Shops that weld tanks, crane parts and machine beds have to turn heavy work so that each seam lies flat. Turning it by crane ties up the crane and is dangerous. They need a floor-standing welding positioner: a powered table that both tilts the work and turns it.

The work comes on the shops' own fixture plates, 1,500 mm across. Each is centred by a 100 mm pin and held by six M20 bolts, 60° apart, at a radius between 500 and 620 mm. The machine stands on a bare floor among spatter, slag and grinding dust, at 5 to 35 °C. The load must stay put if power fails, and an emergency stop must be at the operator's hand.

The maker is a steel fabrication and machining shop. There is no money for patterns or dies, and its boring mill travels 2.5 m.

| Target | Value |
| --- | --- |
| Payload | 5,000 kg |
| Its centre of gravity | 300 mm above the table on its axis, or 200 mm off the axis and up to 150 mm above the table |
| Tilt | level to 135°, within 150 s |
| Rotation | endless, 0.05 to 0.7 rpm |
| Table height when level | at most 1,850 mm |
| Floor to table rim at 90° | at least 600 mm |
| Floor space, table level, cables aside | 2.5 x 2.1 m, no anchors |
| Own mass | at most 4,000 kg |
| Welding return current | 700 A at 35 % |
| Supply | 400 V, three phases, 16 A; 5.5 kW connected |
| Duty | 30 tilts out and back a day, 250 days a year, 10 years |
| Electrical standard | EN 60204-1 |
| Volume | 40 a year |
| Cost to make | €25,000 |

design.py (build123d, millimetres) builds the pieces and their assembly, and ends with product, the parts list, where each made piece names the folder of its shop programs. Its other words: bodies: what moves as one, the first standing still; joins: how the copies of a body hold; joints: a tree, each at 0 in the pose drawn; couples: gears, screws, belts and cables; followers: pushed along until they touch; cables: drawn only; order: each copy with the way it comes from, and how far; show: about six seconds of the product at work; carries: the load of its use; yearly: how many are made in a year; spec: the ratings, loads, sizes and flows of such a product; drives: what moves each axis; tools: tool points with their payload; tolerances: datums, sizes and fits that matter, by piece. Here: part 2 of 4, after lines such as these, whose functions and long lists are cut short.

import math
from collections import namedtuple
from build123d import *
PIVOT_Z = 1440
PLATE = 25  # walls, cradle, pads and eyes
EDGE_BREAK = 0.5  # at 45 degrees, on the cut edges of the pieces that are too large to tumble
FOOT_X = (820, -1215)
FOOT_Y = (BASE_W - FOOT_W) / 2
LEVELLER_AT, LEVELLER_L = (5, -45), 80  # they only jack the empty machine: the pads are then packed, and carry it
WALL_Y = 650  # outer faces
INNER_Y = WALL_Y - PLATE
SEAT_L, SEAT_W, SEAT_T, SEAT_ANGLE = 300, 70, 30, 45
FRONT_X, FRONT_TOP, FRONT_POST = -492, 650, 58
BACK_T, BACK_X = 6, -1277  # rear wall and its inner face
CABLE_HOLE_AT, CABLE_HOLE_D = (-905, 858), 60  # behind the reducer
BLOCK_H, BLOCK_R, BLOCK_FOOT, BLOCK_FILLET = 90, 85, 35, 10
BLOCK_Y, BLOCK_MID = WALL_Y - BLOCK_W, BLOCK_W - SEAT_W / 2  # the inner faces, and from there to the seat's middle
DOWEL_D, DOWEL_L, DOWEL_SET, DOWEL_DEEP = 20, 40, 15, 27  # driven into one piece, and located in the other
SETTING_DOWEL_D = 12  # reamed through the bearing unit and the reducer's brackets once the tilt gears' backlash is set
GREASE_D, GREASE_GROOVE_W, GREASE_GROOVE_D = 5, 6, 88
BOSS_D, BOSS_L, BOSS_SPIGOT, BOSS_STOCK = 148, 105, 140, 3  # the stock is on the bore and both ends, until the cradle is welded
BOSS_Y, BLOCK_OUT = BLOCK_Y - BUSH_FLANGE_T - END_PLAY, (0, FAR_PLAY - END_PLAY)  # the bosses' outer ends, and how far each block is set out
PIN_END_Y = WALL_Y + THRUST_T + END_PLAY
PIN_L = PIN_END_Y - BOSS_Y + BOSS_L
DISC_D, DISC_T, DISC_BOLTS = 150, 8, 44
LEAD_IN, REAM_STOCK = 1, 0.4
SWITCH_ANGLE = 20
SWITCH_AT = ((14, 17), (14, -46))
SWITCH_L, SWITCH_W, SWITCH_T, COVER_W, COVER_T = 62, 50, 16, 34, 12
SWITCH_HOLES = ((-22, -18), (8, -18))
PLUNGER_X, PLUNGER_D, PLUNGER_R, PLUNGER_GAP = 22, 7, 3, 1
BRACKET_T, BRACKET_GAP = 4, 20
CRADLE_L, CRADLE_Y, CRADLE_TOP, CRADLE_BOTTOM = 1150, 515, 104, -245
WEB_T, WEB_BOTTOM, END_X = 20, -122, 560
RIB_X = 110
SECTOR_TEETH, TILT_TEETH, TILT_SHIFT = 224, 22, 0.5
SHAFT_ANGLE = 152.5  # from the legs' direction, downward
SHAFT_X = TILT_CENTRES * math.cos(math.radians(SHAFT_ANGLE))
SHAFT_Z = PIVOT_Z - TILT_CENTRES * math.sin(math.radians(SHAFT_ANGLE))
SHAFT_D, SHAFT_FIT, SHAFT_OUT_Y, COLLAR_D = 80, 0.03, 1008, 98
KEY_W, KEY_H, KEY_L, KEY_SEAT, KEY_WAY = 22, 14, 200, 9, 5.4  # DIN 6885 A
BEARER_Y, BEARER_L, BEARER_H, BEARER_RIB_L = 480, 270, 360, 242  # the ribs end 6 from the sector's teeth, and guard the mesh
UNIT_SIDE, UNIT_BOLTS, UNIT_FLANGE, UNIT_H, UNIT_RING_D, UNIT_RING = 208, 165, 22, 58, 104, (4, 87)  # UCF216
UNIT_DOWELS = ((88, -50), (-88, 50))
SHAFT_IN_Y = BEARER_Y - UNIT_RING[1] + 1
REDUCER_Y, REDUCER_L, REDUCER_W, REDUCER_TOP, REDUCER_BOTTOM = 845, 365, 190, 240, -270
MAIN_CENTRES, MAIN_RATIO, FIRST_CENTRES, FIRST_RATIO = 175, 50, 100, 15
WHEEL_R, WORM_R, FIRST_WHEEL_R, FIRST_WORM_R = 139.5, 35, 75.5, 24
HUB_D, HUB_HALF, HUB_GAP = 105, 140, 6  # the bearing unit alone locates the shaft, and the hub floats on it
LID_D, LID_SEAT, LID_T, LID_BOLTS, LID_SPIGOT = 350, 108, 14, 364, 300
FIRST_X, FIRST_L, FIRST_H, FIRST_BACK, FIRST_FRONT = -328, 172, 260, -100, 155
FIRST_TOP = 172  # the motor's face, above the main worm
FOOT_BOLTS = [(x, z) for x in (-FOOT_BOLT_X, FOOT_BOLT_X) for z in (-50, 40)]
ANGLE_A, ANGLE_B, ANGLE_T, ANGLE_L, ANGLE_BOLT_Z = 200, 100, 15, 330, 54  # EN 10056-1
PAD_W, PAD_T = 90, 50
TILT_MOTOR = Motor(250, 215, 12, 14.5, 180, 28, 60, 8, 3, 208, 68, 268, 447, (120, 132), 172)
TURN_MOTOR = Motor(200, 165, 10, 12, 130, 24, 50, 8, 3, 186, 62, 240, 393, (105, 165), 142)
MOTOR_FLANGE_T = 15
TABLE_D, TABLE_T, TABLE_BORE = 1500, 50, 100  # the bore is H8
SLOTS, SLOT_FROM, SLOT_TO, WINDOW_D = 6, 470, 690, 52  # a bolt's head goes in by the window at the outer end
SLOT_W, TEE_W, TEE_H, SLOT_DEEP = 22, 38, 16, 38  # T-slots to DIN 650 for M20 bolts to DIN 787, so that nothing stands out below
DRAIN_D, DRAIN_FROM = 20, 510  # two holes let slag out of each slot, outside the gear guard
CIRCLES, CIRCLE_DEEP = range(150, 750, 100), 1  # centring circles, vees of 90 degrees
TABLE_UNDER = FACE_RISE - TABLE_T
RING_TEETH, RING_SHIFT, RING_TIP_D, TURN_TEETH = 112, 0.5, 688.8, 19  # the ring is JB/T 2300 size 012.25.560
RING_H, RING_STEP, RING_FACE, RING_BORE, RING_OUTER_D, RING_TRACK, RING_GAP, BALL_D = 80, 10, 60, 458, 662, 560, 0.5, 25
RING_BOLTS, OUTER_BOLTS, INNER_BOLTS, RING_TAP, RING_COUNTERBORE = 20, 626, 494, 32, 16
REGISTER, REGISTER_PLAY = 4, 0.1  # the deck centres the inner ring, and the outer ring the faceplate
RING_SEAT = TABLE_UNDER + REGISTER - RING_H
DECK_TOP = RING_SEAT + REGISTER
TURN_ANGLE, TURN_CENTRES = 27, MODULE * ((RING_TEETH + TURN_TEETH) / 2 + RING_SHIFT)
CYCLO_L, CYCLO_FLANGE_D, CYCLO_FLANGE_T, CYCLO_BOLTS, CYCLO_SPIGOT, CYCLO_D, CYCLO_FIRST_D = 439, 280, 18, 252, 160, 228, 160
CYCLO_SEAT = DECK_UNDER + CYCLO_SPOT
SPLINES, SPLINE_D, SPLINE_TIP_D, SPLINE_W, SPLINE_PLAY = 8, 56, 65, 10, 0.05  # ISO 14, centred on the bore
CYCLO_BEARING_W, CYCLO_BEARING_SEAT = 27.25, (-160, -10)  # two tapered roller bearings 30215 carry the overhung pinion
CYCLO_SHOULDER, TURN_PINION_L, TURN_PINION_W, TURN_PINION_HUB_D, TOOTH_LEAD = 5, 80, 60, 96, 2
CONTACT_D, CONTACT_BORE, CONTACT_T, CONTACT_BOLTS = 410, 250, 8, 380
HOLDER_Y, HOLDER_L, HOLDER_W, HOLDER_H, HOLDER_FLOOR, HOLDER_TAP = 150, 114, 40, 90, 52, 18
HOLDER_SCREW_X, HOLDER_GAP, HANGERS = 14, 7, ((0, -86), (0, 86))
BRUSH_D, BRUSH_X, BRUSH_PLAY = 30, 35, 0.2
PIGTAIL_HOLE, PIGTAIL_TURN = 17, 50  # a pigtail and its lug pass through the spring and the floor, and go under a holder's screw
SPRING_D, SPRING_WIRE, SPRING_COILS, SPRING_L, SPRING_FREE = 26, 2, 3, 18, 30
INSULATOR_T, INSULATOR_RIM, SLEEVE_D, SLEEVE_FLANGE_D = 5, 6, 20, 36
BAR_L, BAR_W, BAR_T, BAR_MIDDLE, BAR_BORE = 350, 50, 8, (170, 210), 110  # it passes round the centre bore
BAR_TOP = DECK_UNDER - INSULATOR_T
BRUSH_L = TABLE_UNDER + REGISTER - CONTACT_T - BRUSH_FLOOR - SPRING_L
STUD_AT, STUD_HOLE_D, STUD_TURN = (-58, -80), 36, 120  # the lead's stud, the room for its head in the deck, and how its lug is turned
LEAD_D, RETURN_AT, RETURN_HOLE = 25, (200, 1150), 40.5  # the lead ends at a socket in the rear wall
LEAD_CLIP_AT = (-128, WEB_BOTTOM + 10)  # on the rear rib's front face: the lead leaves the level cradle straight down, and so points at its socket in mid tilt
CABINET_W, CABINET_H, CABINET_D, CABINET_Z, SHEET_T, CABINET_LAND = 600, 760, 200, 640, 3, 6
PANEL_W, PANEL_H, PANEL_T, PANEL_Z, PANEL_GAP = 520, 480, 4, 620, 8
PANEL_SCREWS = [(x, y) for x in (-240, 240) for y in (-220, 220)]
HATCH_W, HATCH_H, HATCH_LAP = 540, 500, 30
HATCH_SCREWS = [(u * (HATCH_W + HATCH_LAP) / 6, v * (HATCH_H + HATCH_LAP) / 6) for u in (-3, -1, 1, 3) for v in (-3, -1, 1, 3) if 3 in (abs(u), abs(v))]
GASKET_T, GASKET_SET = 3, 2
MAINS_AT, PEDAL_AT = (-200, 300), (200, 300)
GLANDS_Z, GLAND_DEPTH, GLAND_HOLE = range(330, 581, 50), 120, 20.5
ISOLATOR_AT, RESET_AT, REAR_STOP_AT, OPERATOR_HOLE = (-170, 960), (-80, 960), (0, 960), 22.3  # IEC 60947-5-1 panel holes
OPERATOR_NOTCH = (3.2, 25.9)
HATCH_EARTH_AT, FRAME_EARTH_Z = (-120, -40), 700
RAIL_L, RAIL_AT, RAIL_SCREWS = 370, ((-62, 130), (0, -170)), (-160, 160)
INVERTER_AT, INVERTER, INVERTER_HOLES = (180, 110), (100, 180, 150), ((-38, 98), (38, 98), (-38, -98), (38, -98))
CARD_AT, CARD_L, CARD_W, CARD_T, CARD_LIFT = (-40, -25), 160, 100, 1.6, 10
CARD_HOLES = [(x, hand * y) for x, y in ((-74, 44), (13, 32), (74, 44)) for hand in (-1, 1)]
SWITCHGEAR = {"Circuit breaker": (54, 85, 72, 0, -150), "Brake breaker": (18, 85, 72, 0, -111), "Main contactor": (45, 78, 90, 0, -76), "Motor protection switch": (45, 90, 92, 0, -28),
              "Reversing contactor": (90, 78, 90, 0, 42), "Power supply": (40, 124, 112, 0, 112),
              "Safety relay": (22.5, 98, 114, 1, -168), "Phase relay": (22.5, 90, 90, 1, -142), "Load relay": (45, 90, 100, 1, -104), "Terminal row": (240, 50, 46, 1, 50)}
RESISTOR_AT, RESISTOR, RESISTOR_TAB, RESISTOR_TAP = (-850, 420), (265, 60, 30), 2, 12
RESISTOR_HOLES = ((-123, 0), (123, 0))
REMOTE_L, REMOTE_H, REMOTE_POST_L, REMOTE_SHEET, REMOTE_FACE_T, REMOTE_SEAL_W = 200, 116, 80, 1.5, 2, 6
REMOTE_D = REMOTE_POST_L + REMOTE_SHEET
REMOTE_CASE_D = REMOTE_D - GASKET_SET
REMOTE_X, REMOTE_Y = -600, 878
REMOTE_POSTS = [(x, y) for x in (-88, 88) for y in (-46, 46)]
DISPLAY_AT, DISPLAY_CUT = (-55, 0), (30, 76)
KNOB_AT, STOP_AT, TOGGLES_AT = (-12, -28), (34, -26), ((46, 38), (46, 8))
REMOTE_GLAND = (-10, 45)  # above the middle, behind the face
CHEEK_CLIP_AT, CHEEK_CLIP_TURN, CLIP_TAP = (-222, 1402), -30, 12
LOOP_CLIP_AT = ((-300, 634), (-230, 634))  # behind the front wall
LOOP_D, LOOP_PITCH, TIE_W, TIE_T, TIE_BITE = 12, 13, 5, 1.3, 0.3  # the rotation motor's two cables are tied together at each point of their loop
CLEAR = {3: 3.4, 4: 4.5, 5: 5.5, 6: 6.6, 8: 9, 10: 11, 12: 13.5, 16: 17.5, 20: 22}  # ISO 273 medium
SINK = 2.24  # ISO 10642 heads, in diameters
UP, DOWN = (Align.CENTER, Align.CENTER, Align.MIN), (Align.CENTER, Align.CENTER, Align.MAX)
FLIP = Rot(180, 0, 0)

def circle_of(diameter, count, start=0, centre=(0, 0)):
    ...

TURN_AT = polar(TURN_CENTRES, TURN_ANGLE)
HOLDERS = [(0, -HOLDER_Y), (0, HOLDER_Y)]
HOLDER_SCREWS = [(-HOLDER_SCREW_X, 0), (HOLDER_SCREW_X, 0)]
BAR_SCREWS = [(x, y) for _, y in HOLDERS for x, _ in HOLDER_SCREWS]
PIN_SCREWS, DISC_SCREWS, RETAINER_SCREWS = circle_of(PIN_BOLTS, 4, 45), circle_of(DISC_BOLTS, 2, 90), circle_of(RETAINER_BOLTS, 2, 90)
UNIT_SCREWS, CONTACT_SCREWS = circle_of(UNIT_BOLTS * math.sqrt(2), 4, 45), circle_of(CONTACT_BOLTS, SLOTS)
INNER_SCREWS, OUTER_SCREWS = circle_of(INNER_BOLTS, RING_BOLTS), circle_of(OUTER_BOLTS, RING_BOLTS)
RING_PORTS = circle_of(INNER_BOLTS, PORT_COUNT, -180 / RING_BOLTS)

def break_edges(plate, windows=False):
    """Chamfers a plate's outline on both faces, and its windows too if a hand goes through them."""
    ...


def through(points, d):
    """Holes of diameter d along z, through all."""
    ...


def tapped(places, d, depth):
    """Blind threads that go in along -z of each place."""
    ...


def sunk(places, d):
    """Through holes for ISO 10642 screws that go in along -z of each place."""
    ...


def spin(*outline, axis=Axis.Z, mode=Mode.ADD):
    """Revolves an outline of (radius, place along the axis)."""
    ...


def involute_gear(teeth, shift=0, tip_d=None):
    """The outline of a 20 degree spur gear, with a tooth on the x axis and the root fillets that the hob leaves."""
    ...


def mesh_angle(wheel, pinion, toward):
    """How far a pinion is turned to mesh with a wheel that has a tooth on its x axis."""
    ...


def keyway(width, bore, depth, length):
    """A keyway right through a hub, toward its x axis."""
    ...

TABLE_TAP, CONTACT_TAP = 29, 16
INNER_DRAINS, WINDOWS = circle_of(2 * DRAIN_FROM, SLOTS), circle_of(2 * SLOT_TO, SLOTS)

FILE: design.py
def make_faceplate():
    """The underside lies on z = 0."""
    floor, register = TABLE_T - SLOT_DEEP, (RING_OUTER_D + REGISTER_PLAY) / 2
    with BuildPart() as plate:
        spin((TABLE_BORE / 2, REGISTER), (register, REGISTER), (register, LEAD_IN), (register + LEAD_IN, 0), (TABLE_D / 2, 0), (TABLE_D / 2, TABLE_T), (TABLE_BORE / 2, TABLE_T))
        for width, height in ((SLOT_W, SLOT_DEEP), (TEE_W, TEE_H)):
            with BuildSketch(Plane.XY.offset(floor)):
                with PolarLocations((SLOT_FROM + SLOT_TO) / 2, SLOTS):
                    SlotCenterToCenter(SLOT_TO - SLOT_FROM, width)
            extrude(amount=height, mode=Mode.SUBTRACT)
        with Locations(*((x, y, floor) for x, y in WINDOWS)):
            Cylinder(WINDOW_D / 2, SLOT_DEEP, align=UP, mode=Mode.SUBTRACT)
        through([*INNER_DRAINS, *WINDOWS], DRAIN_D)
        underside, seat, *_, work_face = plate.faces().filter_by(Axis.Z).group_by(Axis.Z)
        chamfer([*work_face.edges(), *(edge for edge in (*underside.edges(), *seat.edges()) if abs(edge.radius - register) > 2 * LEAD_IN)], EDGE_BREAK)
        for radius in CIRCLES:
            spin((radius - CIRCLE_DEEP, TABLE_T), (radius, TABLE_T - CIRCLE_DEEP), (radius + CIRCLE_DEEP, TABLE_T), mode=Mode.SUBTRACT)
        tapped([Pos(x, y, REGISTER) * FLIP for x, y in OUTER_SCREWS], 16, TABLE_TAP)
        tapped([Pos(x, y, REGISTER) * FLIP for x, y in CONTACT_SCREWS], 8, CONTACT_TAP)
    return plate.part


def make_contact_ring():
    with BuildPart() as ring:
        Cylinder(CONTACT_D / 2, CONTACT_T, align=UP)
        through([(0, 0)], CONTACT_BORE)
        sunk([(x, y, CONTACT_T) for x, y in CONTACT_SCREWS], 8)
    return ring.part


def make_brush_holder():
    with BuildPart() as holder:
        Box(HOLDER_L, HOLDER_W, HOLDER_H, align=UP)
        with Locations((-BRUSH_X, 0, HOLDER_FLOOR), (BRUSH_X, 0, HOLDER_FLOOR)):
            Cylinder((BRUSH_D + BRUSH_PLAY) / 2, HOLDER_H, align=UP, mode=Mode.SUBTRACT)
        through([(-BRUSH_X, 0), (BRUSH_X, 0)], PIGTAIL_HOLE)
        tapped([Pos(x, y) * FLIP for x, y in HOLDER_SCREWS], 8, HOLDER_TAP)
    return holder.part


def make_brush_spring():
    with BuildPart() as spring:
        Cylinder(SPRING_D / 2, SPRING_L, align=UP)
        through([(0, 0)], SPRING_D - 2 * SPRING_WIRE)
    return spring.part


def make_insulating_pad():
    with BuildPart() as pad:
        with BuildSketch():
            RectangleRounded(BAR_W + 2 * INSULATOR_RIM, SLEEVE_FLANGE_D + 2 * INSULATOR_RIM, INSULATOR_RIM)
        extrude(amount=INSULATOR_T)
        through([(0, 0)], CLEAR[12])
    return pad.part


SLEEVE_R, SLEEVE_L = SLEEVE_D / 2 - 0.3, BAR_T - 1
SLEEVE_OUTLINE = [(CLEAR[12] / 2, -INSULATOR_T), (SLEEVE_FLANGE_D / 2, -INSULATOR_T), (SLEEVE_FLANGE_D / 2, 0), (SLEEVE_R, 0), (SLEEVE_R, SLEEVE_L - LEAD_IN), (SLEEVE_R - LEAD_IN, SLEEVE_L), (CLEAR[12] / 2, SLEEVE_L)]


def make_insulating_sleeve():
    with BuildPart() as sleeve:
        spin(*SLEEVE_OUTLINE)
    return sleeve.part


def make_bus_bar():
    """Joins the two brush holders, and carries the stud of the return lead."""
    with BuildPart() as bar:
        with BuildSketch():
            RectangleRounded(BAR_W, BAR_L, 6)
            RectangleRounded(*BAR_MIDDLE, 20)
        extrude(amount=BAR_T)
        through([(0, 0)], BAR_BORE)
        through(BAR_SCREWS, CLEAR[8])
        through(HANGERS, SLEEVE_D)
        through([STUD_AT], 12)
    return bar.part


# ---------------------------------------------------------------- cabinet and remote

def channel(width, depth, sheet):
    """A sheet with two sides folded up at an inner radius of one thickness; its back lies on y = 0."""
    with BuildSketch() as section:
        with Locations((0, depth)):
            RectangleRounded(width, 2 * depth, 2 * sheet)
            RectangleRounded(width - 2 * sheet, 2 * (depth - sheet), sheet, mode=Mode.SUBTRACT)
            Rectangle(width, depth, align=(Align.CENTER, Align.MIN), mode=Mode.SUBTRACT)
    return section.sketch


def channel_end(width, depth, sheet):
    """Fills a channel's end, and is welded in all round."""
    with BuildPart() as plate:
        with BuildSketch() as outline:
            with Locations((0, sheet)):
                Rectangle(width - 2 * sheet, depth - sheet, align=(Align.CENTER, Align.MIN))
            fillet(outline.vertices().group_by(Axis.Y)[0], sheet)
        extrude(amount=sheet)
    return plate.part


def make_cabinet_end():
    return channel_end(CABINET_W, CABINET_D, SHEET_T)


def make_cabinet():
    with BuildPart() as cabinet:
        extrude(Plane.XZ * channel(CABINET_W, CABINET_D, SHEET_T), CABINET_H / 2, both=True)
        through([(x, y + PANEL_Z - CABINET_Z) for x, y in PANEL_SCREWS], CLEAR[6])
        with Locations(Pos(-CABINET_W / 2, FRAME_EARTH_Z - CABINET_Z, GLAND_DEPTH) * Rot(0, -90, 0)):
            Hole(CLEAR[6] / 2, 2 * SHEET_T)
        with Locations(*(Pos(CABINET_W / 2, z - CABINET_Z, GLAND_DEPTH) * Rot(0, 90, 0) for z in GLANDS_Z)):
            Hole(GLAND_HOLE / 2, 2 * SHEET_T)
    return cabinet.part


PANEL_M4 = [(x + u, y) for x, y in RAIL_AT for u in RAIL_SCREWS] + [(INVERTER_AT[0] + u, INVERTER_AT[1] + v) for u, v in INVERTER_HOLES]
PANEL_M3 = [(CARD_AT[0] + u, CARD_AT[1] + v) for u, v in CARD_HOLES]


def make_control_panel():
    with BuildPart() as panel:
        with BuildSketch():
            RectangleRounded(PANEL_W, PANEL_H, 6)
        extrude(amount=PANEL_T)
        through(PANEL_SCREWS, CLEAR[6])
        through(PANEL_M4, 4)
        through(PANEL_M3, 3)
    return panel.part


def hatch_outline():
    with BuildSketch() as outline:
        RectangleRounded(HATCH_W + 2 * HATCH_LAP, HATCH_H + 2 * HATCH_LAP, 8)
        with Locations(*HATCH_SCREWS):
            Circle(CLEAR[6] / 2 + 0.2, mode=Mode.SUBTRACT)
    return outline.sketch


def make_hatch_cover():
    with BuildPart() as cover:
        extrude(hatch_outline(), SHEET_T)
        break_edges(cover)
        through([HATCH_EARTH_AT], CLEAR[6])
    return cover.part


def make_hatch_gasket():
    with BuildPart() as gasket:
        with BuildSketch():
            add(hatch_outline())
            RectangleRounded(HATCH_W, HATCH_H, 8, mode=Mode.SUBTRACT)
        extrude(amount=GASKET_T)
    return gasket.part


def make_logic_card():
    with BuildPart() as card:
        Box(CARD_L, CARD_W, CARD_T, align=UP)
        through(CARD_HOLES, 3.2)
    return card.part


def make_remote_case():
    with BuildPart() as case:
        extrude(Plane.XZ * channel(REMOTE_L, REMOTE_CASE_D, REMOTE_SHEET), REMOTE_H / 2, both=True)
        through(REMOTE_POSTS, CLEAR[4])
        with Locations(Pos(REMOTE_L / 2, REMOTE_GLAND[0], REMOTE_D - REMOTE_GLAND[1]) * Rot(0, 90, 0)):
            Hole(GLAND_HOLE / 2, 2 * REMOTE_SHEET)
    return case.part


def make_remote_end():
    return channel_end(REMOTE_L, REMOTE_CASE_D, REMOTE_SHEET)


def make_remote_gasket():
    with BuildPart() as gasket:
        with BuildSketch():
            RectangleRounded(REMOTE_L, REMOTE_H, 1)
            RectangleRounded(REMOTE_L - 2 * REMOTE_SEAL_W, REMOTE_H - 2 * REMOTE_SEAL_W, 2, mode=Mode.SUBTRACT)
        extrude(amount=GASKET_T)
    return gasket.part


def make_remote_face():
    with BuildPart() as face:
        with BuildSketch():
            RectangleRounded(REMOTE_L, REMOTE_H, 3)
            with Locations(DISPLAY_AT):
                Rectangle(*DISPLAY_CUT, mode=Mode.SUBTRACT)
        extrude(amount=REMOTE_FACE_T)
        through(REMOTE_POSTS, CLEAR[4])
        through([KNOB_AT], 8.3)
        through([STOP_AT], OPERATOR_HOLE)
        through(TOGGLES_AT, 6.3)
    return face.part


# ---------------------------------------------------------------- bought: double worm reducer

WORM_AXIS = Axis((0, -MAIN_CENTRES, 0), (1, 0, 0))
FIRST_AXIS = Axis((FIRST_X, -MAIN_CENTRES, FIRST_CENTRES), (0, 1, 0))
WORM_SEAT_R, WORM_SHAFT_R, WORM_BOSS, RUN = 45, 22.5, 212, 0.05  # RUN: the radial play drawn in a bought unit's bearings
ADAPTER_END = FIRST_X + FIRST_L / 2
# The bronze wheels are keyed: radius of the seat, number of keys, and a key's height, width and length
WHEEL_KEYS, FIRST_WHEEL_KEYS = (110, 6, (16, 20, 28)), (WORM_SHAFT_R, 1, (8, 14, 36))


def wheel_keys(seat_r, count, size, mode=Mode.ADD):
    with PolarLocations(seat_r, count):
        Box(*size, mode=mode)


def make_tilt_reducer_housing():
    half, side_z = REDUCER_L / 2, REDUCER_W / 2
    with BuildPart() as housing:
        with Locations((0, (REDUCER_TOP + REDUCER_BOTTOM) / 2, 0)):
            Box(REDUCER_L, REDUCER_TOP - REDUCER_BOTTOM, REDUCER_W)
        fillet(housing.edges().filter_by(Axis.Y), 8)
        with BuildSketch(Plane.XY.offset(side_z)):
            with Locations((0, 190)):
                RectangleRounded(190, 84, 8)
            with Locations((5, -228)), GridLocations(0, 25, 1, 3):
                RectangleRounded(210, 17, 6)
        extrude(amount=-8, mode=Mode.SUBTRACT)
        for hand in (-1, 1):  # cooling ribs
            with BuildSketch(Plane.YZ.offset(hand * half)):
                with Locations((33, 0)), GridLocations(37, 90, 6, 2):
                    RectangleRounded(27, 78, 5)
            extrude(amount=14, both=True, mode=Mode.SUBTRACT)
        Cylinder(LID_D / 2 - 2, 2 * LID_SEAT)
        with Locations((0, 0, side_z - 10), (0, 0, 10 - side_z)):
            Cylinder(half - 4, 18)
        with PolarLocations(LID_BOLTS / 2, 4, 45):
            Cylinder(22, 2 * LID_SEAT)
        add([Pos(45, -228, side_z - 8) * hexagon(17, 14), Pos(half - 14, 10, 50) * Rot(0, 90, 0) * hexagon(22, 16)])  # drain plug and oil gauge
        spin((0, -WORM_BOSS), (80, -WORM_BOSS), (84, -half), (84, half), (80, WORM_BOSS), (0, WORM_BOSS), axis=WORM_AXIS)
        Cylinder(LID_SPIGOT / 2, 2 * LID_SEAT, mode=Mode.SUBTRACT)
        spin((0, -WORM_BOSS), (WORM_SEAT_R, -WORM_BOSS), (WORM_SEAT_R, -150), (62, -150), (62, 150), (WORM_SEAT_R, 150), (WORM_SEAT_R, WORM_BOSS), (0, WORM_BOSS), axis=WORM_AXIS, mode=Mode.SUBTRACT)
        with Locations((0, 150, 0)):
            Box(220, 140, 130, mode=Mode.SUBTRACT)  # air room over the oil
        for top, way in ((REDUCER_TOP, -90), (REDUCER_BOTTOM, 90)):
            with Locations(*(Pos(x, top, z) * Rot(way, 0, 0) for x, z in FOOT_BOLTS)):
                Cylinder(6, 26, align=DOWN, mode=Mode.SUBTRACT)
    return housing.part


def make_tilt_reducer_cover():
    top, hub = LID_SEAT + LID_T, HUB_D / 2 + 0.5
    with BuildPart() as cover:
        spin((hub, LID_SEAT), (80, LID_SEAT), (80, 70), (95, 70), (105, LID_SEAT - 6), (LID_SPIGOT / 2, LID_SEAT - 6), (LID_SPIGOT / 2, LID_SEAT), (LID_D / 2, LID_SEAT), (LID_D / 2, top - 3),
             (LID_D / 2 - 3, top), (LID_D / 2 - 14, top), (LID_D / 2 - 17, top - 3), (104, top - 3), (98, top + 5), (90, top + 5), (88, top + 2), (68, top + 2), (66, top + 5), (hub, top + 5))
        with BuildSketch(Plane.XY.offset(LID_SEAT)) as flange:
            Circle(LID_D / 2 - 1)
            with PolarLocations(LID_BOLTS / 2, 4, 45):
                Circle(21)
            fillet([v for v in flange.vertices() if abs(math.hypot(v.X, v.Y) - LID_D / 2 + 1) < 0.1 and min(abs(v.X), abs(v.Y)) > 50], 150)
            Circle(LID_SPIGOT / 2, mode=Mode.SUBTRACT)
        extrude(amount=LID_T - 4)
        with BuildSketch(Plane.XY.offset(top - 4)):
            with PolarLocations(LID_BOLTS / 2, 4, 45):
                RegularPolygon(9, 6, major_radius=False)
        extrude(amount=9)
    return cover.part


def make_tilt_reducer_worm_cap():
    with BuildPart() as cap:
        spin((0, 0), (74, 0), (74, 11), (71, 14), (46, 14), (42, 30), (8, 30), (8, 26), (0, 26))
        with BuildSketch(Plane.XY.offset(14)):
            with PolarLocations(59, 4, 45):
                RegularPolygon(9, 6, major_radius=False)
        extrude(amount=8)
    return cap.part


def bearing_ring(bore, outside, width):
    with BuildPart() as ring:
        Cylinder(outside / 2, width, align=UP)
        through([(0, 0)], bore + 2 * RUN)
        with Locations((0, 0, 0), (0, 0, width)):
            Torus((bore + outside) / 4, (outside - bore) / 10, mode=Mode.SUBTRACT)
    return ring.part


def make_tilt_reducer_hub():
    with BuildPart() as hub:
        spin((SHAFT_D / 2, -HUB_HALF), (HUB_D / 2, -HUB_HALF), (HUB_D / 2, -72), (62, -72), (62, -14), (110, -14), (110, 14), (62, 14), (62, 72), (HUB_D / 2, 72), (HUB_D / 2, HUB_HALF - 2), (HUB_D / 2 - 2, HUB_HALF), (SHAFT_D / 2, HUB_HALF))
        wheel_keys(*WHEEL_KEYS)
        keyway(KEY_W, SHAFT_D, KEY_WAY, HUB_HALF)
    return hub.part


def worm_wheel(keys, radius, width, worm_r):
    with BuildPart() as wheel:
        Cylinder(radius + 5, width)
        Torus(radius + worm_r + 0.5, worm_r + 0.5, mode=Mode.SUBTRACT)
        through([(0, 0)], 2 * keys[0])
        wheel_keys(*keys, Mode.SUBTRACT)
    return wheel.part


def make_tilt_reducer_worm():
    """Lies along z; its tail carries the first stage's wheel."""
    with BuildPart() as worm:
        spin((0, FIRST_X - 55), (WORM_SHAFT_R, FIRST_X - 55), (WORM_SHAFT_R, -160), (27, -160), (27, -80), (WORM_R, -72), (WORM_R, 72), (27, 80), (27, 160), (WORM_SHAFT_R, 160), (WORM_SHAFT_R, 200), (0, 200))
        with Locations((WORM_SHAFT_R, 0, FIRST_X)):
            Box(*FIRST_WHEEL_KEYS[2])
    return worm.part


def make_first_reducer_housing():
    m, y = TILT_MOTOR, -MAIN_CENTRES
    with BuildPart() as housing:
        with Locations((FIRST_X, y, (FIRST_FRONT + FIRST_BACK) / 2)):
            Box(FIRST_L, FIRST_H, FIRST_FRONT - FIRST_BACK)
        chamfer(housing.edges().filter_by(Axis.Y).group_by(Axis.Z)[-1], 26)
        fillet(housing.edges().filter_by(Axis.Y), 10)
        with BuildSketch(Plane.XY.offset(FIRST_FRONT)):
            with Locations((FIRST_X, y - 5)):
                RectangleRounded(96, 130, 8)
                with GridLocations(32, 0, 2, 1):
                    Rectangle(7, 130, mode=Mode.SUBTRACT)
        extrude(amount=-6, mode=Mode.SUBTRACT)
        spin((0, -WORM_BOSS), (98, -WORM_BOSS), (98, -WORM_BOSS - 20), (80, -WORM_BOSS - 20), (80, ADAPTER_END), (0, ADAPTER_END), axis=WORM_AXIS)
        add([Pos(-WORM_BOSS - 20, y + u, v) * Rot(0, -90, 0) * hexagon(13, 6) for u, v in circle_of(178, 4, 45)])  # the flange's bolts
        spin((0, FIRST_X), (94, FIRST_X), (94, FIRST_X - FIRST_L / 2 - 14), (50, FIRST_X - FIRST_L / 2 - 20), (0, FIRST_X - FIRST_L / 2 - 20), axis=WORM_AXIS)
        spin((0, 80), (72, 80), (76, FIRST_TOP - MOTOR_FLANGE_T), (m.flange / 2, FIRST_TOP - MOTOR_FLANGE_T), (m.flange / 2, FIRST_TOP), (0, FIRST_TOP), axis=FIRST_AXIS)
        spin((0, -FIRST_H / 2 - 8), (44, -FIRST_H / 2 - 8), (44, 0), (0, 0), axis=FIRST_AXIS)
        spin((0, -WORM_BOSS), (WORM_SHAFT_R + 1, -WORM_BOSS), (WORM_SHAFT_R + 1, FIRST_X + 45), (88, FIRST_X + 45), (88, FIRST_X - 35), (WORM_SHAFT_R + 1, FIRST_X - 35), (WORM_SHAFT_R + 1, FIRST_X - 60), (0, FIRST_X - 60), axis=WORM_AXIS, mode=Mode.SUBTRACT)
        spin((0, -125), (17.5 + RUN, -125), (17.5 + RUN, -95), (38, -95), (38, 85), (22.5 + RUN, 85), (22.5 + RUN, FIRST_TOP - 6), (m.spigot / 2, FIRST_TOP - 6), (m.spigot / 2, FIRST_TOP), (0, FIRST_TOP), axis=FIRST_AXIS, mode=Mode.SUBTRACT)
        with Locations(Pos(FIRST_X, y + FIRST_TOP, FIRST_CENTRES) * Rot(-90, 0, 0)), PolarLocations(m.bolts / 2, 4, 45):
            Cylinder(m.screw / 2, MOTOR_FLANGE_T, align=DOWN, mode=Mode.SUBTRACT)
    return housing.part


def motor_bore(m):
    """The keyed bore that takes a motor's shaft, which comes down through z = 0."""
    Cylinder(m.shaft / 2, m.shaft_l + 2, align=DOWN, mode=Mode.SUBTRACT)
    with Locations((m.shaft / 2, 0, 0)):
        Box(2 * m.key_h + 0.6, m.key, m.shaft_l + 2, align=DOWN, mode=Mode.SUBTRACT)


def make_first_reducer_worm():
    """The motor's face is z = 0."""
    with BuildPart() as worm:
        spin(*((r, z - FIRST_TOP) for r, z in ((0, -120), (17.5, -120), (17.5, RUN - 95), (30, RUN - 95), (30, -85), (20, -85), (20, -50), (FIRST_WORM_R, -44), (FIRST_WORM_R, 44), (20, 50), (20, 75), (30, 75), (30, 85 - RUN), (22.5, 85 - RUN), (22.5, FIRST_TOP - 8), (0, FIRST_TOP - 8))))
        motor_bore(TILT_MOTOR)
    return worm.part


# ---------------------------------------------------------------- bought: brake motors; the flange's face is z = 0 and the shaft points to +z

MOTOR_BOARD = 22


def motor_glands(m):
    """Where the two cables leave the terminal box, toward +x."""
    return [(m.box[0] / 2, m.box_out - 42, -m.cowl + m.box[1] / 2 + z) for z in (-24, 24)]


def motor_housing(m):
    core, middle = m.body / 2 - 14, -m.cowl + m.box[1] / 2
    with BuildPart() as housing:
        with BuildSketch(Plane.XY.offset(-m.fins)):
            with PolarLocations(core + 4, 36):
                Rectangle(20, 4)
            Circle(m.body / 2 - 1, mode=Mode.INTERSECT)
        extrude(amount=m.fins - m.cowl)
        spin((0, 4), (m.spigot / 2, 4), (m.spigot / 2, 0), (m.flange / 2, 0), (m.flange / 2, -MOTOR_FLANGE_T), (m.bolts / 2 - 18, -MOTOR_FLANGE_T), (m.bolts / 2 - 18, 10 - m.fins), (core + 6, 8 - m.fins),
             (core + 6, -m.fins), (core, -m.fins), (core, -m.cowl), (m.body / 2 - 1.5, -m.cowl), (m.body / 2 - 1.5, -m.cowl - 14), (0, -m.cowl - 14))
        with BuildSketch(Plane.XZ.offset(-core / 2)):
            with Locations((0, middle)):
                RectangleRounded(m.box[0], m.box[1] - 2, 8)
        extrude(amount=core / 2 - m.box_out + 22)
        with BuildSketch(Plane.XZ.offset(22 - m.box_out)):
            with Locations((0, middle)):
                RectangleRounded(m.box[0] + 6, m.box[1] + 4, 11)
        extrude(amount=-22, taper=5)
        with Locations(Pos(0, m.box_out, middle) * Rot(-90, 0, 0)), GridLocations(m.box[0] - 16, m.box[1] - 18, 2, 2):
            Cylinder(4.5, 3, align=UP)  # the lid's screws
        with Locations(*(Pos(*gland) * Rot(0, 90, 0) for gland in motor_glands(m))):
            Cylinder(14, 8, align=UP)
            Cylinder(12, 26, align=UP)
            Cylinder(6.5, 60, mode=Mode.SUBTRACT)
        with Locations((0, m.box_out - 6, middle)):
            Box(m.box[0] - 12, m.box_out - m.body / 2 - 6, m.box[1] - 14, align=(Align.CENTER, Align.MAX, Align.CENTER), mode=Mode.SUBTRACT)
        with Locations((0, m.body / 2 - 1, middle)):
            Box(2 * MOTOR_BOARD, m.box_out - m.body / 2 - 30, 72, align=(Align.CENTER, Align.MIN, Align.CENTER))  # terminal board
        with Locations((0, 0, -m.fins)):
            Cylinder(core - 7, m.cowl - m.fins - 6, align=DOWN, mode=Mode.SUBTRACT)
        through([(0, 0)], m.shaft + 2 + 2 * RUN)
        with PolarLocations(m.bolts / 2, 4, 45):
            Cylinder(m.hole / 2, MOTOR_FLANGE_T, align=DOWN, mode=Mode.SUBTRACT)
    return housing.part


def motor_stator(m):
    r, gap, front, back = m.body / 2 - 21, m.body / 4, -m.fins - 26, 42 - m.cowl
    with BuildPart() as stator:
        spin((gap, front), (gap + 5, front), (gap + 5, front + 22), (r - 6, front + 22), (r - 6, front), (r, front), (r, back), (r - 6, back), (r - 6, back - 26), (gap + 5, back - 26), (gap + 5, back), (gap, back))
    return stator.part


def motor_rotor(m, fan):
    r, gap, front, back = m.shaft / 2, m.body / 4 - 0.4, -m.fins - 26, 42 - m.cowl
    tail = 22 - m.length if fan else -m.cowl - 66
    with BuildPart() as rotor:
        spin((0, m.shaft_l), (r - 1, m.shaft_l), (r, m.shaft_l - 1), (r, 0), (r + 1, 0), (r + 1, -m.fins - RUN), (r + 6, -m.fins - RUN), (r + 6, front), (gap, front), (gap, back),
             (r + 6, back), (r + 6, 6 + RUN - m.cowl), (r + 1, 6 + RUN - m.cowl), (r + 1, tail), (0, tail))
        with Locations((r, 0, m.shaft_l / 2)):
            Box(2 * m.key_h, m.key, m.shaft_l - 10)
        if fan:
            with Locations((0, 0, tail)), PolarLocations(m.body / 4 - 4, 9):
                Box(m.body / 2 - 22, 3, 45, align=UP)
    return rotor.part


def motor_brake(m):
    r, top = m.body / 2 - 28, -m.cowl - 14
    with BuildPart() as brake:
        spin((m.shaft / 2 + 1.1, top), (r, top), (r, top - 8), (r - 8, top - 8), (r - 8, top - 18), (r, top - 18), (r, top - 55), (m.shaft / 2 + 1.1, top - 55))
    return brake.part


def motor_cowl(m):
    r = m.body / 2
    with BuildPart() as cowl:
        spin((r - 1.5, -m.cowl - 4), (r + 1, -m.cowl - 4), (r + 1, 30 - m.length), (r - 3, 14 - m.length), (r - 11, 4 - m.length), (r - 22, -m.length), (0, -m.length),
             (0, 2 - m.length), (r - 22, 2 - m.length), (r - 12, 6 - m.length), (r - 5, 15 - m.length), (r - 1.5, 30 - m.length))
        with Locations((0, 0, -m.cowl - 12)), PolarLocations(r + 1.5, 4, 45):
            Cylinder(4.5, 4, rotation=(0, 90, 0))  # its screws
        with BuildSketch(Plane.XY.offset(-m.length)):
            with Locations(*((x, y) for x in range(-60, 61, 15) for y in range(-60, 61, 15) if math.hypot(x, y) < r - 28)):
                Rectangle(10, 10)
        extrude(amount=2, mode=Mode.SUBTRACT)
    return cowl.part


def make_rotation_motor_fan():
    """Has a motor of its own, so that it cools at the slowest speed."""
    m = TURN_MOTOR
    with BuildPart() as fan:
        with Locations((0, 0, 30 - m.length)):
            Cylinder(m.body / 2 - 1.5, 45, align=UP)
            Cylinder(m.body / 2 - 8, 45, align=UP, mode=Mode.SUBTRACT)
            Cylinder(32, 45, align=UP)
            with PolarLocations(m.body / 4 + 10, 7):
                Box(m.body / 2 - 30, 3, 40, align=UP)
    return fan.part


# ---------------------------------------------------------------- bought: cycloidal reducer; the mounting face is z = 0

CYCLO_TOP = CYCLO_SHOULDER + TURN_PINION_L - 1


def make_rotation_reducer_housing():
    m, r, first = TURN_MOTOR, CYCLO_D / 2, CYCLO_FIRST_D / 2
    with BuildPart() as housing:
        spin((38, 4), (CYCLO_SPIGOT / 2 - 0.02, 4), (CYCLO_SPIGOT / 2 - 0.02, 0), (CYCLO_FLANGE_D / 2, 0), (CYCLO_FLANGE_D / 2, -CYCLO_FLANGE_T), (85, -CYCLO_FLANGE_T), (100, -175), (r, -180), (r, -205), (r - 4, -205), (r - 4, -262),
             (r, -262), (r, -283), (first - 6, -292), (first - 6, -312), (first, -312), (first, -334), (first - 3, -334), (first - 3, -372), (first, -372), (first, -392), (62, -398), (62, MOTOR_FLANGE_T - CYCLO_L),
             (m.flange / 2, MOTOR_FLANGE_T - CYCLO_L), (m.flange / 2, -CYCLO_L), (m.spigot / 2, -CYCLO_L), (m.spigot / 2, 6 - CYCLO_L), (20 + RUN, 6 - CYCLO_L), (20 + RUN, -385), (64, -385), (64, -322), (45, -322),
             (45, -272), (94, -272), (94, -165), *((65, z) for z in CYCLO_BEARING_SEAT), (38, CYCLO_BEARING_SEAT[1]))
        with Locations((0, 0, -205)), PolarLocations(r - 6, 8):
            Cylinder(6, 57, align=DOWN)  # tie bolts
        with PolarLocations(CYCLO_BOLTS / 2, 8, 22.5):
            Cylinder(CLEAR[12] / 2, CYCLO_FLANGE_T, align=DOWN, mode=Mode.SUBTRACT)
        with Locations((0, 0, -CYCLO_L)), PolarLocations(m.bolts / 2, 4, 45 - TURN_ANGLE):
            Cylinder(m.screw / 2, MOTOR_FLANGE_T, align=UP, mode=Mode.SUBTRACT)
    return housing.part


def make_rotation_reducer_output():
    r = (SPLINE_D - SHAFT_FIT) / 2
    with BuildPart() as output:
        spin((0, CYCLO_TOP), (r - 1, CYCLO_TOP), (r, CYCLO_TOP - 1), (r, CYCLO_SHOULDER), (37.5, CYCLO_SHOULDER), (37.5, -170), (84, -175), (84, -205), (92, -205), (92, -230), (84, -230), (84, -236), (92, -236), (92, -261),
             (31, -261), (31, -200), (0, -200))
        with Locations((0, 0, CYCLO_SHOULDER)), PolarLocations(0, SPLINES):
            Box(SPLINE_TIP_D / 2 - 0.3, SPLINE_W - SPLINE_PLAY, CYCLO_TOP - CYCLO_SHOULDER - LEAD_IN, align=(Align.MIN, Align.CENTER, Align.MIN))
        with Locations(*((x, y, CYCLO_TOP) for x, y in RETAINER_SCREWS)):
            Cylinder(4, 20, align=DOWN, mode=Mode.SUBTRACT)
    return output.part


def make_rotation_reducer_input():
    """The eccentric shaft with the first stage's discs; the motor's face is z = 0."""
    with BuildPart() as shaft:
        spin(*((r, -CYCLO_L - z) for r, z in ((0, -204), (30, -204), (30, -266), (24, -266), (24, -322 - RUN), (62, -322 - RUN), (62, -350), (54, -350), (54, -356), (62, -356), (62, RUN - 385), (20, RUN - 385), (20, 8 - CYCLO_L), (0, 8 - CYCLO_L))))
        motor_bore(TURN_MOTOR)
    return shaft.part


# ---------------------------------------------------------------- bought: bearings

def make_slewing_inner_ring():
    with BuildPart() as ring:
        Cylinder(RING_TRACK / 2 - RING_GAP, RING_H - RING_STEP, align=UP)
        through([(0, 0)], RING_BORE)
        with Locations((0, 0, RING_H / 2)):
            Torus(RING_TRACK / 2, BALL_D / 2)  # the row of balls
        tapped([Pos(x, y) * FLIP for x, y in INNER_SCREWS], 16, RING_TAP)
        with Locations(*RING_PORTS):
            Cylinder(3, RING_H / 2 + GREASE_D, align=UP, mode=Mode.SUBTRACT)  # M6 for the grease nipples
        with Locations(*(Plane((x, y, RING_H / 2), z_dir=(x, y, 0)) for x, y in RING_PORTS)):
            Cylinder(GREASE_D / 2, (RING_TRACK - INNER_BOLTS) / 2 + BALL_D, align=UP, mode=Mode.SUBTRACT)
    return ring.part


def make_slewing_outer_ring():
    with BuildPart() as ring:
        extrude(Pos(0, 0, RING_STEP) * involute_gear(RING_TEETH, RING_SHIFT, RING_TIP_D), RING_FACE, dir=(0, 0, 1))
        with Locations((0, 0, RING_STEP)):
            Cylinder(RING_OUTER_D / 2, RING_H - RING_STEP, align=UP)
        through([(0, 0)], RING_TRACK + 2 * RING_GAP)
        with Locations((0, 0, RING_H / 2)):
            Torus(RING_TRACK / 2, BALL_D / 2 + RUN, mode=Mode.SUBTRACT)
        with Locations(*(Pos(x, y, RING_STEP) * FLIP for x, y in OUTER_SCREWS)):
            CounterBoreHole(CLEAR[16] / 2, 12.5, RING_COUNTERBORE)
    return ring.part

def make_flange_bearing_housing():
    with BuildPart() as housing:
        with BuildSketch():
            RectangleRounded(UNIT_SIDE, UNIT_SIDE, 21)
        extrude(amount=UNIT_FLANGE)
        Cone(92, 84, UNIT_H, align=UP)
        spin((0, 0), (70, 0), (70, 16), (UNIT_RING_D / 2 + RUN, 16), (UNIT_RING_D / 2 + RUN, 24), (62 + RUN, 24), (62 + RUN, 48), (UNIT_RING_D / 2 + RUN, 48), (UNIT_RING_D / 2 + RUN, UNIT_H), (0, UNIT_H), mode=Mode.SUBTRACT)
        through(UNIT_SCREWS, 23)
        through([(x, -y) for x, y in UNIT_DOWELS], SETTING_DOWEL_D)
    return housing.part


def make_flange_bearing_ring():
    (low, high), r = UNIT_RING, UNIT_RING_D / 2
    with BuildPart() as ring:
        spin((SHAFT_D / 2, low), (r, low), (r, 24 + RUN), (62, 24 + RUN), (62, 48 - RUN), (r, 48 - RUN), (r, high), (SHAFT_D / 2, high))
    return ring.part


# ---------------------------------------------------------------- bought: electrics

SWITCH_Z = WALL_Y + BRACKET_GAP + BRACKET_T  # the switches' backs, from the machine's middle
DISC_FACE = PIN_END_Y + DISC_T


def make_limit_switch_body():
    with BuildPart() as body:
        with BuildSketch():
            RectangleRounded(SWITCH_L, SWITCH_W, 3)
        extrude(amount=SWITCH_T)
        through(SWITCH_HOLES, CLEAR[4])
        with Locations((PLUNGER_X, 0, 0)):
            Cylinder(PLUNGER_D / 2 + RUN, SWITCH_T - 2, align=UP, mode=Mode.SUBTRACT)
    return body.part


def make_limit_switch_cover():
    with BuildPart() as cover:
        with BuildSketch(Plane.XY.offset(SWITCH_T)):
            with Locations((0, (SWITCH_W - COVER_W) / 2 + 2)):
                RectangleRounded(SWITCH_L, COVER_W, 4)
        extrude(amount=COVER_T)
        fillet(cover.edges().group_by(Axis.Z)[-1], 2)
    return cover.part


def make_limit_switch_plunger():
    """Its round tip lies on z = 0."""
    with BuildPart() as plunger:
        Cylinder(PLUNGER_D / 2, SWITCH_Z - DISC_FACE + 8, align=UP)
        fillet(plunger.edges().group_by(Axis.Z)[0], PLUNGER_R)
    return plunger.part


def make_din_rail():
    # EN 60715, 35 x 7.5
    with BuildPart() as rail:
        with BuildSketch(Plane.YZ):
            Polygon((-13.5, 0), (13.5, 0), (13.5, 6.5), (17.5, 6.5), (17.5, 7.5), (12.5, 7.5), (12.5, 1), (-12.5, 1), (-12.5, 7.5), (-17.5, 7.5), (-17.5, 6.5), (-13.5, 6.5), align=None)
        extrude(amount=RAIL_L / 2, both=True)
        through([(x, 0) for x in RAIL_SCREWS], 5.2)
    return rail.part


def poles(width):
    return int((width + 2) // 12)


def switchgear(name):
    """A unit whose foot clips round the rail, with its terminals in two shoulders."""
    width, height, depth = SWITCHGEAR[name][:3]
    shoulder = 0.7 * depth
    with BuildPart() as unit:
        with BuildSketch(Plane.YZ):
            Polygon((-height / 2, 4.5), (height / 2, 4.5), (height / 2, shoulder), (height / 4, shoulder), (height / 4, depth), (-height / 4, depth), (-height / 4, shoulder), (-height / 2, shoulder), align=None)
            Polygon((-17.8, 4.5), (17.8, 4.5), (16.9, 6.5), (17.5, 6.5), (17.5, 7.5), (-17.5, 7.5), (-17.5, 6.5), (-16.9, 6.5), align=None, mode=Mode.SUBTRACT)
            with Locations((-19.5, 0), (19.5, 0)):
                Rectangle(1.5, 40, mode=Mode.SUBTRACT)
            with Locations((-16.75, 13.75), (16.75, 13.75)):
                Rectangle(1.5, 12.5, mode=Mode.SUBTRACT)
        extrude(amount=width / 2, both=True)
        with Locations((0, 0, shoulder)), GridLocations(12, 0.75 * height, poles(width), 2):
            Cylinder(3, 6, align=DOWN, mode=Mode.SUBTRACT)
    return unit.part


def make_inverter():
    width, height, depth = INVERTER
    with BuildPart() as inverter:
        Box(width, height + 32, 3, align=UP)
        Box(width, height, depth, align=UP)
        with Locations((0, 0, 8)), GridLocations(10, 0, 9, 1):
            Box(7, height, 42, align=UP, mode=Mode.SUBTRACT)  # heat sink
        with Locations((0, 40, depth)):
            Box(60, 70, 2, align=DOWN, mode=Mode.SUBTRACT)  # keypad
        through(INVERTER_HOLES, 5)
    return inverter.part


def make_braking_resistor():
    length, width, height = RESISTOR
    with BuildPart() as resistor:
        Box(length, width - 16, RESISTOR_TAB, align=UP)
        Box(length - 40, width, height, align=UP)
        with Locations((0, 0, height)), GridLocations(0, 8, 1, 6):
            Box(length, 3, 3, align=DOWN, mode=Mode.SUBTRACT)
        through(RESISTOR_HOLES, CLEAR[5])
    return resistor.part


def cable_lug(lug, angled=False):
    """The palm lies on z = 0; the wire leaves along x, or along z if the lug is angled."""
    mouth = Pos(lug.reach, 0, lug.barrel) if angled else Pos(lug.reach, 0, lug.tube / 2) * Rot(0, 90, 0)
    with BuildPart() as part:
        Cylinder(lug.width / 2, lug.thick, align=UP)
        Box(lug.reach - 1, 0.8 * lug.tube, lug.thick, align=(Align.MIN, Align.CENTER, Align.MIN))
        with Locations(mouth):
            Cylinder(lug.tube / 2, lug.barrel, align=DOWN)
            Cylinder(lug.bore / 2, 0.7 * lug.barrel, align=DOWN, mode=Mode.SUBTRACT)
        through([(0, 0)], lug.hole)
    return part.part


def make_return_socket_body():
    """Its collar seats on z = 0."""
    with BuildPart() as body:
        spin((14, -24), (20, -24), (20, 0), (30, 0), (30, 6), (24, 22), (14, 22), (14, 10), (18, 10), (18, 4), (14, 4))
    return body.part


def make_return_socket_contact():
    """Moulded into the body."""
    with BuildPart() as contact:
        spin((9.5, -70), (14, -70), (14, 4), (18, 4), (18, 10), (14, 10), (14, 16), (7.5, 16), (7.5, -18), (0, -18), (0, -30), (9.5, -30))
    return contact.part


def make_cable_tie():
    with BuildPart() as tie:
        with BuildSketch():
            SlotCenterToCenter(LOOP_PITCH, LOOP_D + 2 * TIE_T)
            with Locations((0, LOOP_D / 2 + 3)):
                Rectangle(8, 5.6)
            SlotCenterToCenter(LOOP_PITCH, LOOP_D - 2 * TIE_BITE, mode=Mode.SUBTRACT)
        extrude(amount=TIE_W / 2, both=True)
    return tie.part


def hexagon(flats, height, base=0):
    with BuildSketch(Plane.XY.offset(base)) as outline:
        RegularPolygon(flats / 2, 6, major_radius=False)
    return Solid.extrude(outline.sketch.face(), (0, 0, height))


def panel_nut(thread, flats, height):
    with BuildPart() as nut:
        add(hexagon(flats, height))
        through([(0, 0)], thread)
    return nut.part


def make_cable_gland():
    with BuildPart() as gland:
        add(hexagon(24, 4))
        add(hexagon(24, 12, 8))
        spin((0, -10), (10, -10), (10, 20), (11.5, 20), (9, 27), (0, 27))
        through([(0, 0)], 13)
    return gland.part


def make_pedal_socket():
    with BuildPart() as socket:
        spin((0, -14), (10, -14), (10, 0), (13, 0), (13, 4), (10, 4), (10, 16), (8, 16), (8, 5), (0, 5))
    return socket.part


def make_bridging_plug():
    """Closes the foot switch's circuit when none is plugged in; its mouth lies on z = 0."""
    with BuildPart() as plug:
        spin((10, 0), (13, 0), (13, 14), (9, 26), (0, 26), (0, 0), (7.8, 0), (7.8, 10), (10, 10))
    return plug.part


def make_wall_bush():
    r = CABLE_HOLE_D / 2
    with BuildPart() as bush:
        spin((r - 3, 3), (r + 4, 3), (r + 4, 0), (r, 0), (r, -PLATE), (r + 0.5, -PLATE), (r - 1, -PLATE - 4), (r - 3, -PLATE - 4))
    return bush.part


CLIP_REACH = 8  # from a P-clip's screw to its loop


def p_clip(d):
    with BuildPart() as clip:
        Box(2 * CLIP_REACH, 12, 1.6, align=UP)
        with Locations((CLIP_REACH + d / 2, 0, d / 2 + 2)):
            Cylinder(d / 2 + 2, 12, rotation=(90, 0, 0))
        with Locations((CLIP_REACH, 0, 0)):
            Box(d, 12, 1.6, align=UP)
        with Locations((CLIP_REACH + d / 2, 0, d / 2 + 2)):
            Cylinder(d / 2, 12, rotation=(90, 0, 0), mode=Mode.SUBTRACT)
        through([(0, 0)], 5.3)
    return clip.part


def make_isolator_body():
    """Its barrel comes through the panel, whose back is z = 0."""
    with BuildPart() as body:
        Box(52, 60, 58, align=DOWN)
        Cylinder(11, BACK_T + 8, align=UP)
        Box(OPERATOR_NOTCH[0] - 0.2, OPERATOR_NOTCH[1] / 2 - 0.3, BACK_T - 1, align=(Align.CENTER, Align.MIN, Align.MIN))
    return body.part


def make_isolator_handle():
    with BuildPart() as handle:
        with BuildSketch():
            RectangleRounded(64, 64, 6)
        extrude(amount=10)
        Cylinder(24, 16, align=UP)
        Box(12, 52, 34, align=UP)
        Cylinder(11, 9, align=UP, mode=Mode.SUBTRACT)
    return handle.part


def button_body(head_d):
    """A 22 mm operator with its contact block; its collar seats on z = 0."""
    with BuildPart() as body:
        spin((0, -46), (10.5, -46), (10.5, -13), (11, -13), (11, 0), (14.5, 0), (14.5, 9), (head_d / 2 - 6, 11), (0, 11))
    return body.part


def make_stop_button_head():
    with BuildPart() as head:
        spin((0, 11), (9, 11), (9, 18), (18, 18), (18, 26), (12, 31), (0, 32))
    return head.part


def make_potentiometer():
    """Seats on the panel's back, z = 0."""
    with BuildPart() as pot:
        spin((0, -20), (11, -20), (11, 0), (4, 0), (4, 8), (3, 8), (3, 20), (0, 20))
    return pot.part


def make_speed_knob():
    with BuildPart() as knob:
        spin((7, 0), (13, 0), (13, 3), (10, 5), (9, 18), (0, 18), (0, 16), (3, 16), (3, 5), (7, 5))
    return knob.part


def make_toggle_switch():
    """Seats on the panel's back, z = 0."""
    with BuildPart() as switch:
        Box(13, 12, 16, align=DOWN)
        spin((0, 0), (3, 0), (3, 9), (1.2, 9), (1.7, 19), (0, 20))
    return switch.part


def make_speed_display():
    """Its bezel seats on z = 0, and two barbs catch behind the panel."""
    width, height = DISPLAY_CUT
    with BuildPart() as display:
        Box(width + 5, height + 5, 2, align=UP)
        Box(width - 0.4, height - 0.4, 24, align=DOWN)
        with BuildSketch(Plane.YZ):
            for hand in (-1, 1):
                Polygon(*((hand * y, z) for y, z in ((height / 2 - 1, -REMOTE_FACE_T), (height / 2 - 1, -12), (height / 2 + 0.6, -REMOTE_FACE_T))[::hand]), align=None)
        extrude(amount=5, both=True)
    return display.part


def make_mains_plug():
    # IEC 60309, 16 A, five poles
    with BuildPart() as plug:
        spin((0, 0), (14, 0), (18, 28), (30, 55), (32, 95), (32, 104), (28, 104), (28, 140), (25, 140), (25, 108), (0, 108))
    return plug.part


# ---------------------------------------------------------------- bought: standard parts

FLATS = {6: 10, 10: 16, 12: 18, 16: 24, 20: 30}


def shank(d, length):
    spin((0, 0), (0, -length), (d / 2 - 0.1 * min(d, 6), -length), (d / 2, 0.1 * min(d, 6) - length), (d / 2, 0))


def socket(flats, top, depth):
    add(hexagon(flats, depth, top - depth), mode=Mode.SUBTRACT)


def cap_screw(d, length):
    head, key = {4: (7, 3), 6: (10, 5), 8: (13, 6), 12: (18, 10), 16: (24, 14)}[d]
    with BuildPart() as screw:
        shank(d, length)
        Cylinder(head / 2, d, align=UP)
        socket(key, d, 0.55 * d)
    return screw.part


def hex_bolt(d, length):
    with BuildPart() as bolt:
        shank(d, length)
        add(hexagon(FLATS[d], {10: 6.4, 12: 7.5, 20: 12.5}[d]))
    return bolt.part


def sunk_screw(d, length):
    with BuildPart() as screw:
        shank(d, length)
        Cone(d / 2, SINK * d / 2, (SINK - 1) * d / 2, align=DOWN)
        socket({4: 2.5, 8: 5, 12: 8}[d], 0, 0.4 * d)
    return screw.part


def button_screw(d, length):
    head, high = {3: 5.7, 4: 7.6, 5: 9.5, 6: 10.5}[d], 0.55 * d
    with BuildPart() as screw:
        shank(d, length)
        spin((0, 0), (head / 2, 0), (head / 2, 0.2 * high), (0.4 * head, 0.65 * high), (0.22 * head, high), (0, high))
        socket({3: 2, 4: 2.5, 5: 3, 6: 4}[d], high, 0.6 * high)
    return screw.part


def set_screw(d, length):
    with BuildPart() as screw:
        shank(d, length)
        socket(d / 2, 0, d / 2)
    return screw.part


def tube(bore, outside, length):
    with BuildPart() as ring:
        Cylinder(outside / 2, length, align=UP)
        through([(0, 0)], bore)
    return ring.part


def threaded_rod(d, length):
    with BuildPart() as rod:
        shank(d, length)
    return rod.part


def dowel_pin(d):
    with BuildPart() as dowel:
        Cylinder(d / 2, DOWEL_L, align=UP)
        chamfer(dowel.edges().filter_by(GeomType.CIRCLE), d / 10)
    return dowel.part


def make_key():
    with BuildPart() as key:
        with BuildSketch():
            SlotOverall(KEY_L, KEY_W)
        extrude(amount=KEY_H)
    return key.part


def make_grease_nipple():
    with BuildPart() as nipple:
        add(hexagon(7, 3))
        spin((0, -5.5), (3, -5.5), (3, 3), (2.2, 5), (3.25, 8), (2, 10.5), (0, 10.5))
    return nipple.part


def make_card_standoff():
    with BuildPart() as standoff:
        add(hexagon(5.5, CARD_LIFT))
        shank(3, 6)
        with Locations((0, 0, CARD_LIFT)):
            Cylinder(1.5, 7, align=DOWN, mode=Mode.SUBTRACT)
    return standoff.part


def make_brush():
    with BuildPart() as brush:
        Cylinder(BRUSH_D / 2, BRUSH_L, align=UP)
        chamfer(brush.edges().group_by(Axis.Z)[-1], 1)
    return brush.part


# ---------------------------------------------------------------- places

def side(y, x=0, z=0):
    """Upright across the tilt axis: its z points to the drive side."""
    return Location(Plane((x, y, z), x_dir=(1, 0, 0), z_dir=(0, -1, 0)))


def end(x, y=0, z=0):
    """Upright along the tilt axis: its z points forward."""
    return Location(Plane((x, y, z), x_dir=(0, 1, 0), z_dir=(1, 0, 0)))


def back(x, z=0):
    """Upright along the tilt axis: its z points to the rear."""
    return Location(Plane((x, 0, z), x_dir=(0, -1, 0), z_dir=(-1, 0, 0)))


def pivot(hand, out, angle=0):
    """On the tilt axis, out from the middle, with its z pointing outward; hand -1 is the drive side."""
    return side(hand * out, 0, PIVOT_Z) * Rot(0, 0, angle) * Rot(0, 90 + 90 * hand, 0)


def each(place, points, piece, z=0, turn=Location()):
    return [place * Pos(x, y, z) * turn * piece for x, y in points]


HANDS = (-1, 1)
CRADLE = Pos(0, 0, PIVOT_Z)
BLOCKS = [pivot(hand, BLOCK_Y + out, -SEAT_ANGLE) for hand, out in zip(HANDS, BLOCK_OUT)]
SEATS = [block * Pos(0, -BLOCK_H, BLOCK_MID) * Rot(-90, 0, 0) for block in BLOCKS]
BOSSES = [pivot(hand, BOSS_Y - BOSS_L) for hand in HANDS]
DISCS = [boss * Pos(0, 0, PIN_L) for boss in BOSSES]
FEET = [Pos(x, hand * FOOT_Y, PLATE / 2) * Rot(90 + 90 * hand, 0, 0) * Pos(0, 0, -PLATE / 2) for x in FOOT_X for hand in HANDS]
LEVELLERS = [(x + LEVELLER_AT[0], hand * (FOOT_Y - LEVELLER_AT[1])) for x in FOOT_X for hand in HANDS]
SECTOR = side(-CRADLE_Y, 0, PIVOT_Z)
TILT_TURN = Rot(0, 0, mesh_angle(SECTOR_TEETH, TILT_TEETH, -SHAFT_ANGLE))
SHAFT = side(-SHAFT_IN_Y, SHAFT_X, SHAFT_Z) * TILT_TURN
BEARER = side(-BEARER_Y, SHAFT_X, SHAFT_Z) * Rot(0, 0, 180 - SHAFT_ANGLE)
BEARING = BEARER * FLIP
REDUCER = side(-REDUCER_Y, SHAFT_X, SHAFT_Z)
WORM = REDUCER * Pos(0, -MAIN_CENTRES, 0) * Rot(0, 90, 0)
BRACKETS = [Pos(SHAFT_X, -WALL_Y - PAD_T, SHAFT_Z + z) * turn for z, turn in ((REDUCER_TOP, Rot(0, 0, 180)), (REDUCER_BOTTOM, FLIP))]
FIRST_FACE = Pos(SHAFT_X + FIRST_X, -REDUCER_Y - FIRST_CENTRES, SHAFT_Z - MAIN_CENTRES + FIRST_TOP)
TILT_DRIVE = FIRST_FACE * FLIP
CYCLO = CRADLE * Pos(*TURN_AT, CYCLO_SEAT)
TURN_SHAFT = CYCLO * Rot(0, 0, mesh_angle(RING_TEETH, TURN_TEETH, TURN_ANGLE))
TURN_DRIVE = CYCLO * Pos(0, 0, -CYCLO_L) * Rot(0, 0, -90)
RING = CRADLE * Pos(0, 0, RING_SEAT)
GUARD = CRADLE * Pos(0, 0, DECK_TOP) * Rot(0, 0, TURN_ANGLE)
TABLE = CRADLE * Pos(0, 0, TABLE_UNDER)
CONTACT = TABLE * Pos(0, 0, REGISTER) * FLIP
BRUSHES = [(x, y) for _, y in HOLDERS for x in (-BRUSH_X, BRUSH_X)]
BAR_UNDER, WASHER_T, EARTH_NUT_H = BAR_TOP - BAR_T, 2.5, 5.2
PIGTAIL_LUGS = [CRADLE * Pos(x, y, BAR_UNDER) * Rot(0, 0, math.copysign(PIGTAIL_TURN if x > 0 else 180 - PIGTAIL_TURN, y)) * FLIP for x, y in BAR_SCREWS]
STUD = CRADLE * Pos(*STUD_AT, BAR_UNDER) * FLIP * Rot(0, 0, STUD_TURN)
LEAD_CLIP = CRADLE * end(WEB_T / 2 - RIB_X, *LEAD_CLIP_AT)
SWITCHES = [pivot(-1, SWITCH_Z, SWITCH_ANGLE) * Pos(x, y) for x, y in SWITCH_AT]
CABINET = back(BACK_X + CABINET_D, CABINET_Z)
PANEL = back(BACK_X + CABINET_D - SHEET_T - PANEL_GAP - PANEL_T, PANEL_Z)  # its front face
REAR_WALL, HATCH = back(BACK_X), back(BACK_X - BACK_T - GASKET_SET, PANEL_Z)
RETURN_SOCKET = REAR_WALL * Pos(*RETURN_AT, BACK_T)
BRAKING = side(-INNER_Y, *RESISTOR_AT) * FLIP
# Earth studs on the frame and the hatch, from the inner face: one nut locks the stud, a second clamps its one lug
EARTHS = [CABINET * Pos(SHEET_T - CABINET_W / 2, FRAME_EARTH_Z - CABINET_Z, GLAND_DEPTH) * Rot(0, 90, 0) * Rot(0, 0, -90), HATCH * Pos(*HATCH_EARTH_AT) * FLIP * Rot(0, 0, 90)]
CABINET_GLANDS = [CABINET * Pos(CABINET_W / 2, z - CABINET_Z, GLAND_DEPTH) * Rot(0, 90, 0) for z in GLANDS_Z]
MAINS_GLAND, PEDAL_SOCKET = (back(BACK_X - BACK_T) * Pos(*at) for at in (MAINS_AT, PEDAL_AT))
REMOTE = side(-REMOTE_Y, REMOTE_X, SHAFT_Z + REDUCER_TOP + ANGLE_T + REMOTE_H / 2)  # the back of its face
REMOTE_CABLE = REMOTE * Pos(REMOTE_L / 2, REMOTE_GLAND[0], -REMOTE_GLAND[1]) * Rot(0, 90, 0)
STOPS = [REMOTE * Pos(*STOP_AT, REMOTE_FACE_T), REAR_WALL * Pos(*REAR_STOP_AT, BACK_T)]
CHEEK_CLIP = side(-WALL_Y, *CHEEK_CLIP_AT) * Rot(0, 0, CHEEK_CLIP_TURN)
LOOP_CLIPS = [back(FRONT_X) * Pos(-y, z) * Rot(0, 0, turn) for (y, z), turn in zip(LOOP_CLIP_AT, (180, 0))]
PLUG = Pos(-1440, 420, 32) * Rot(-90, 0, 0)


def on_rail(name):
    rail, along = SWITCHGEAR[name][3:]
    return PANEL * Pos(RAIL_AT[rail][0] + along, RAIL_AT[rail][1]) * switchgear(name)
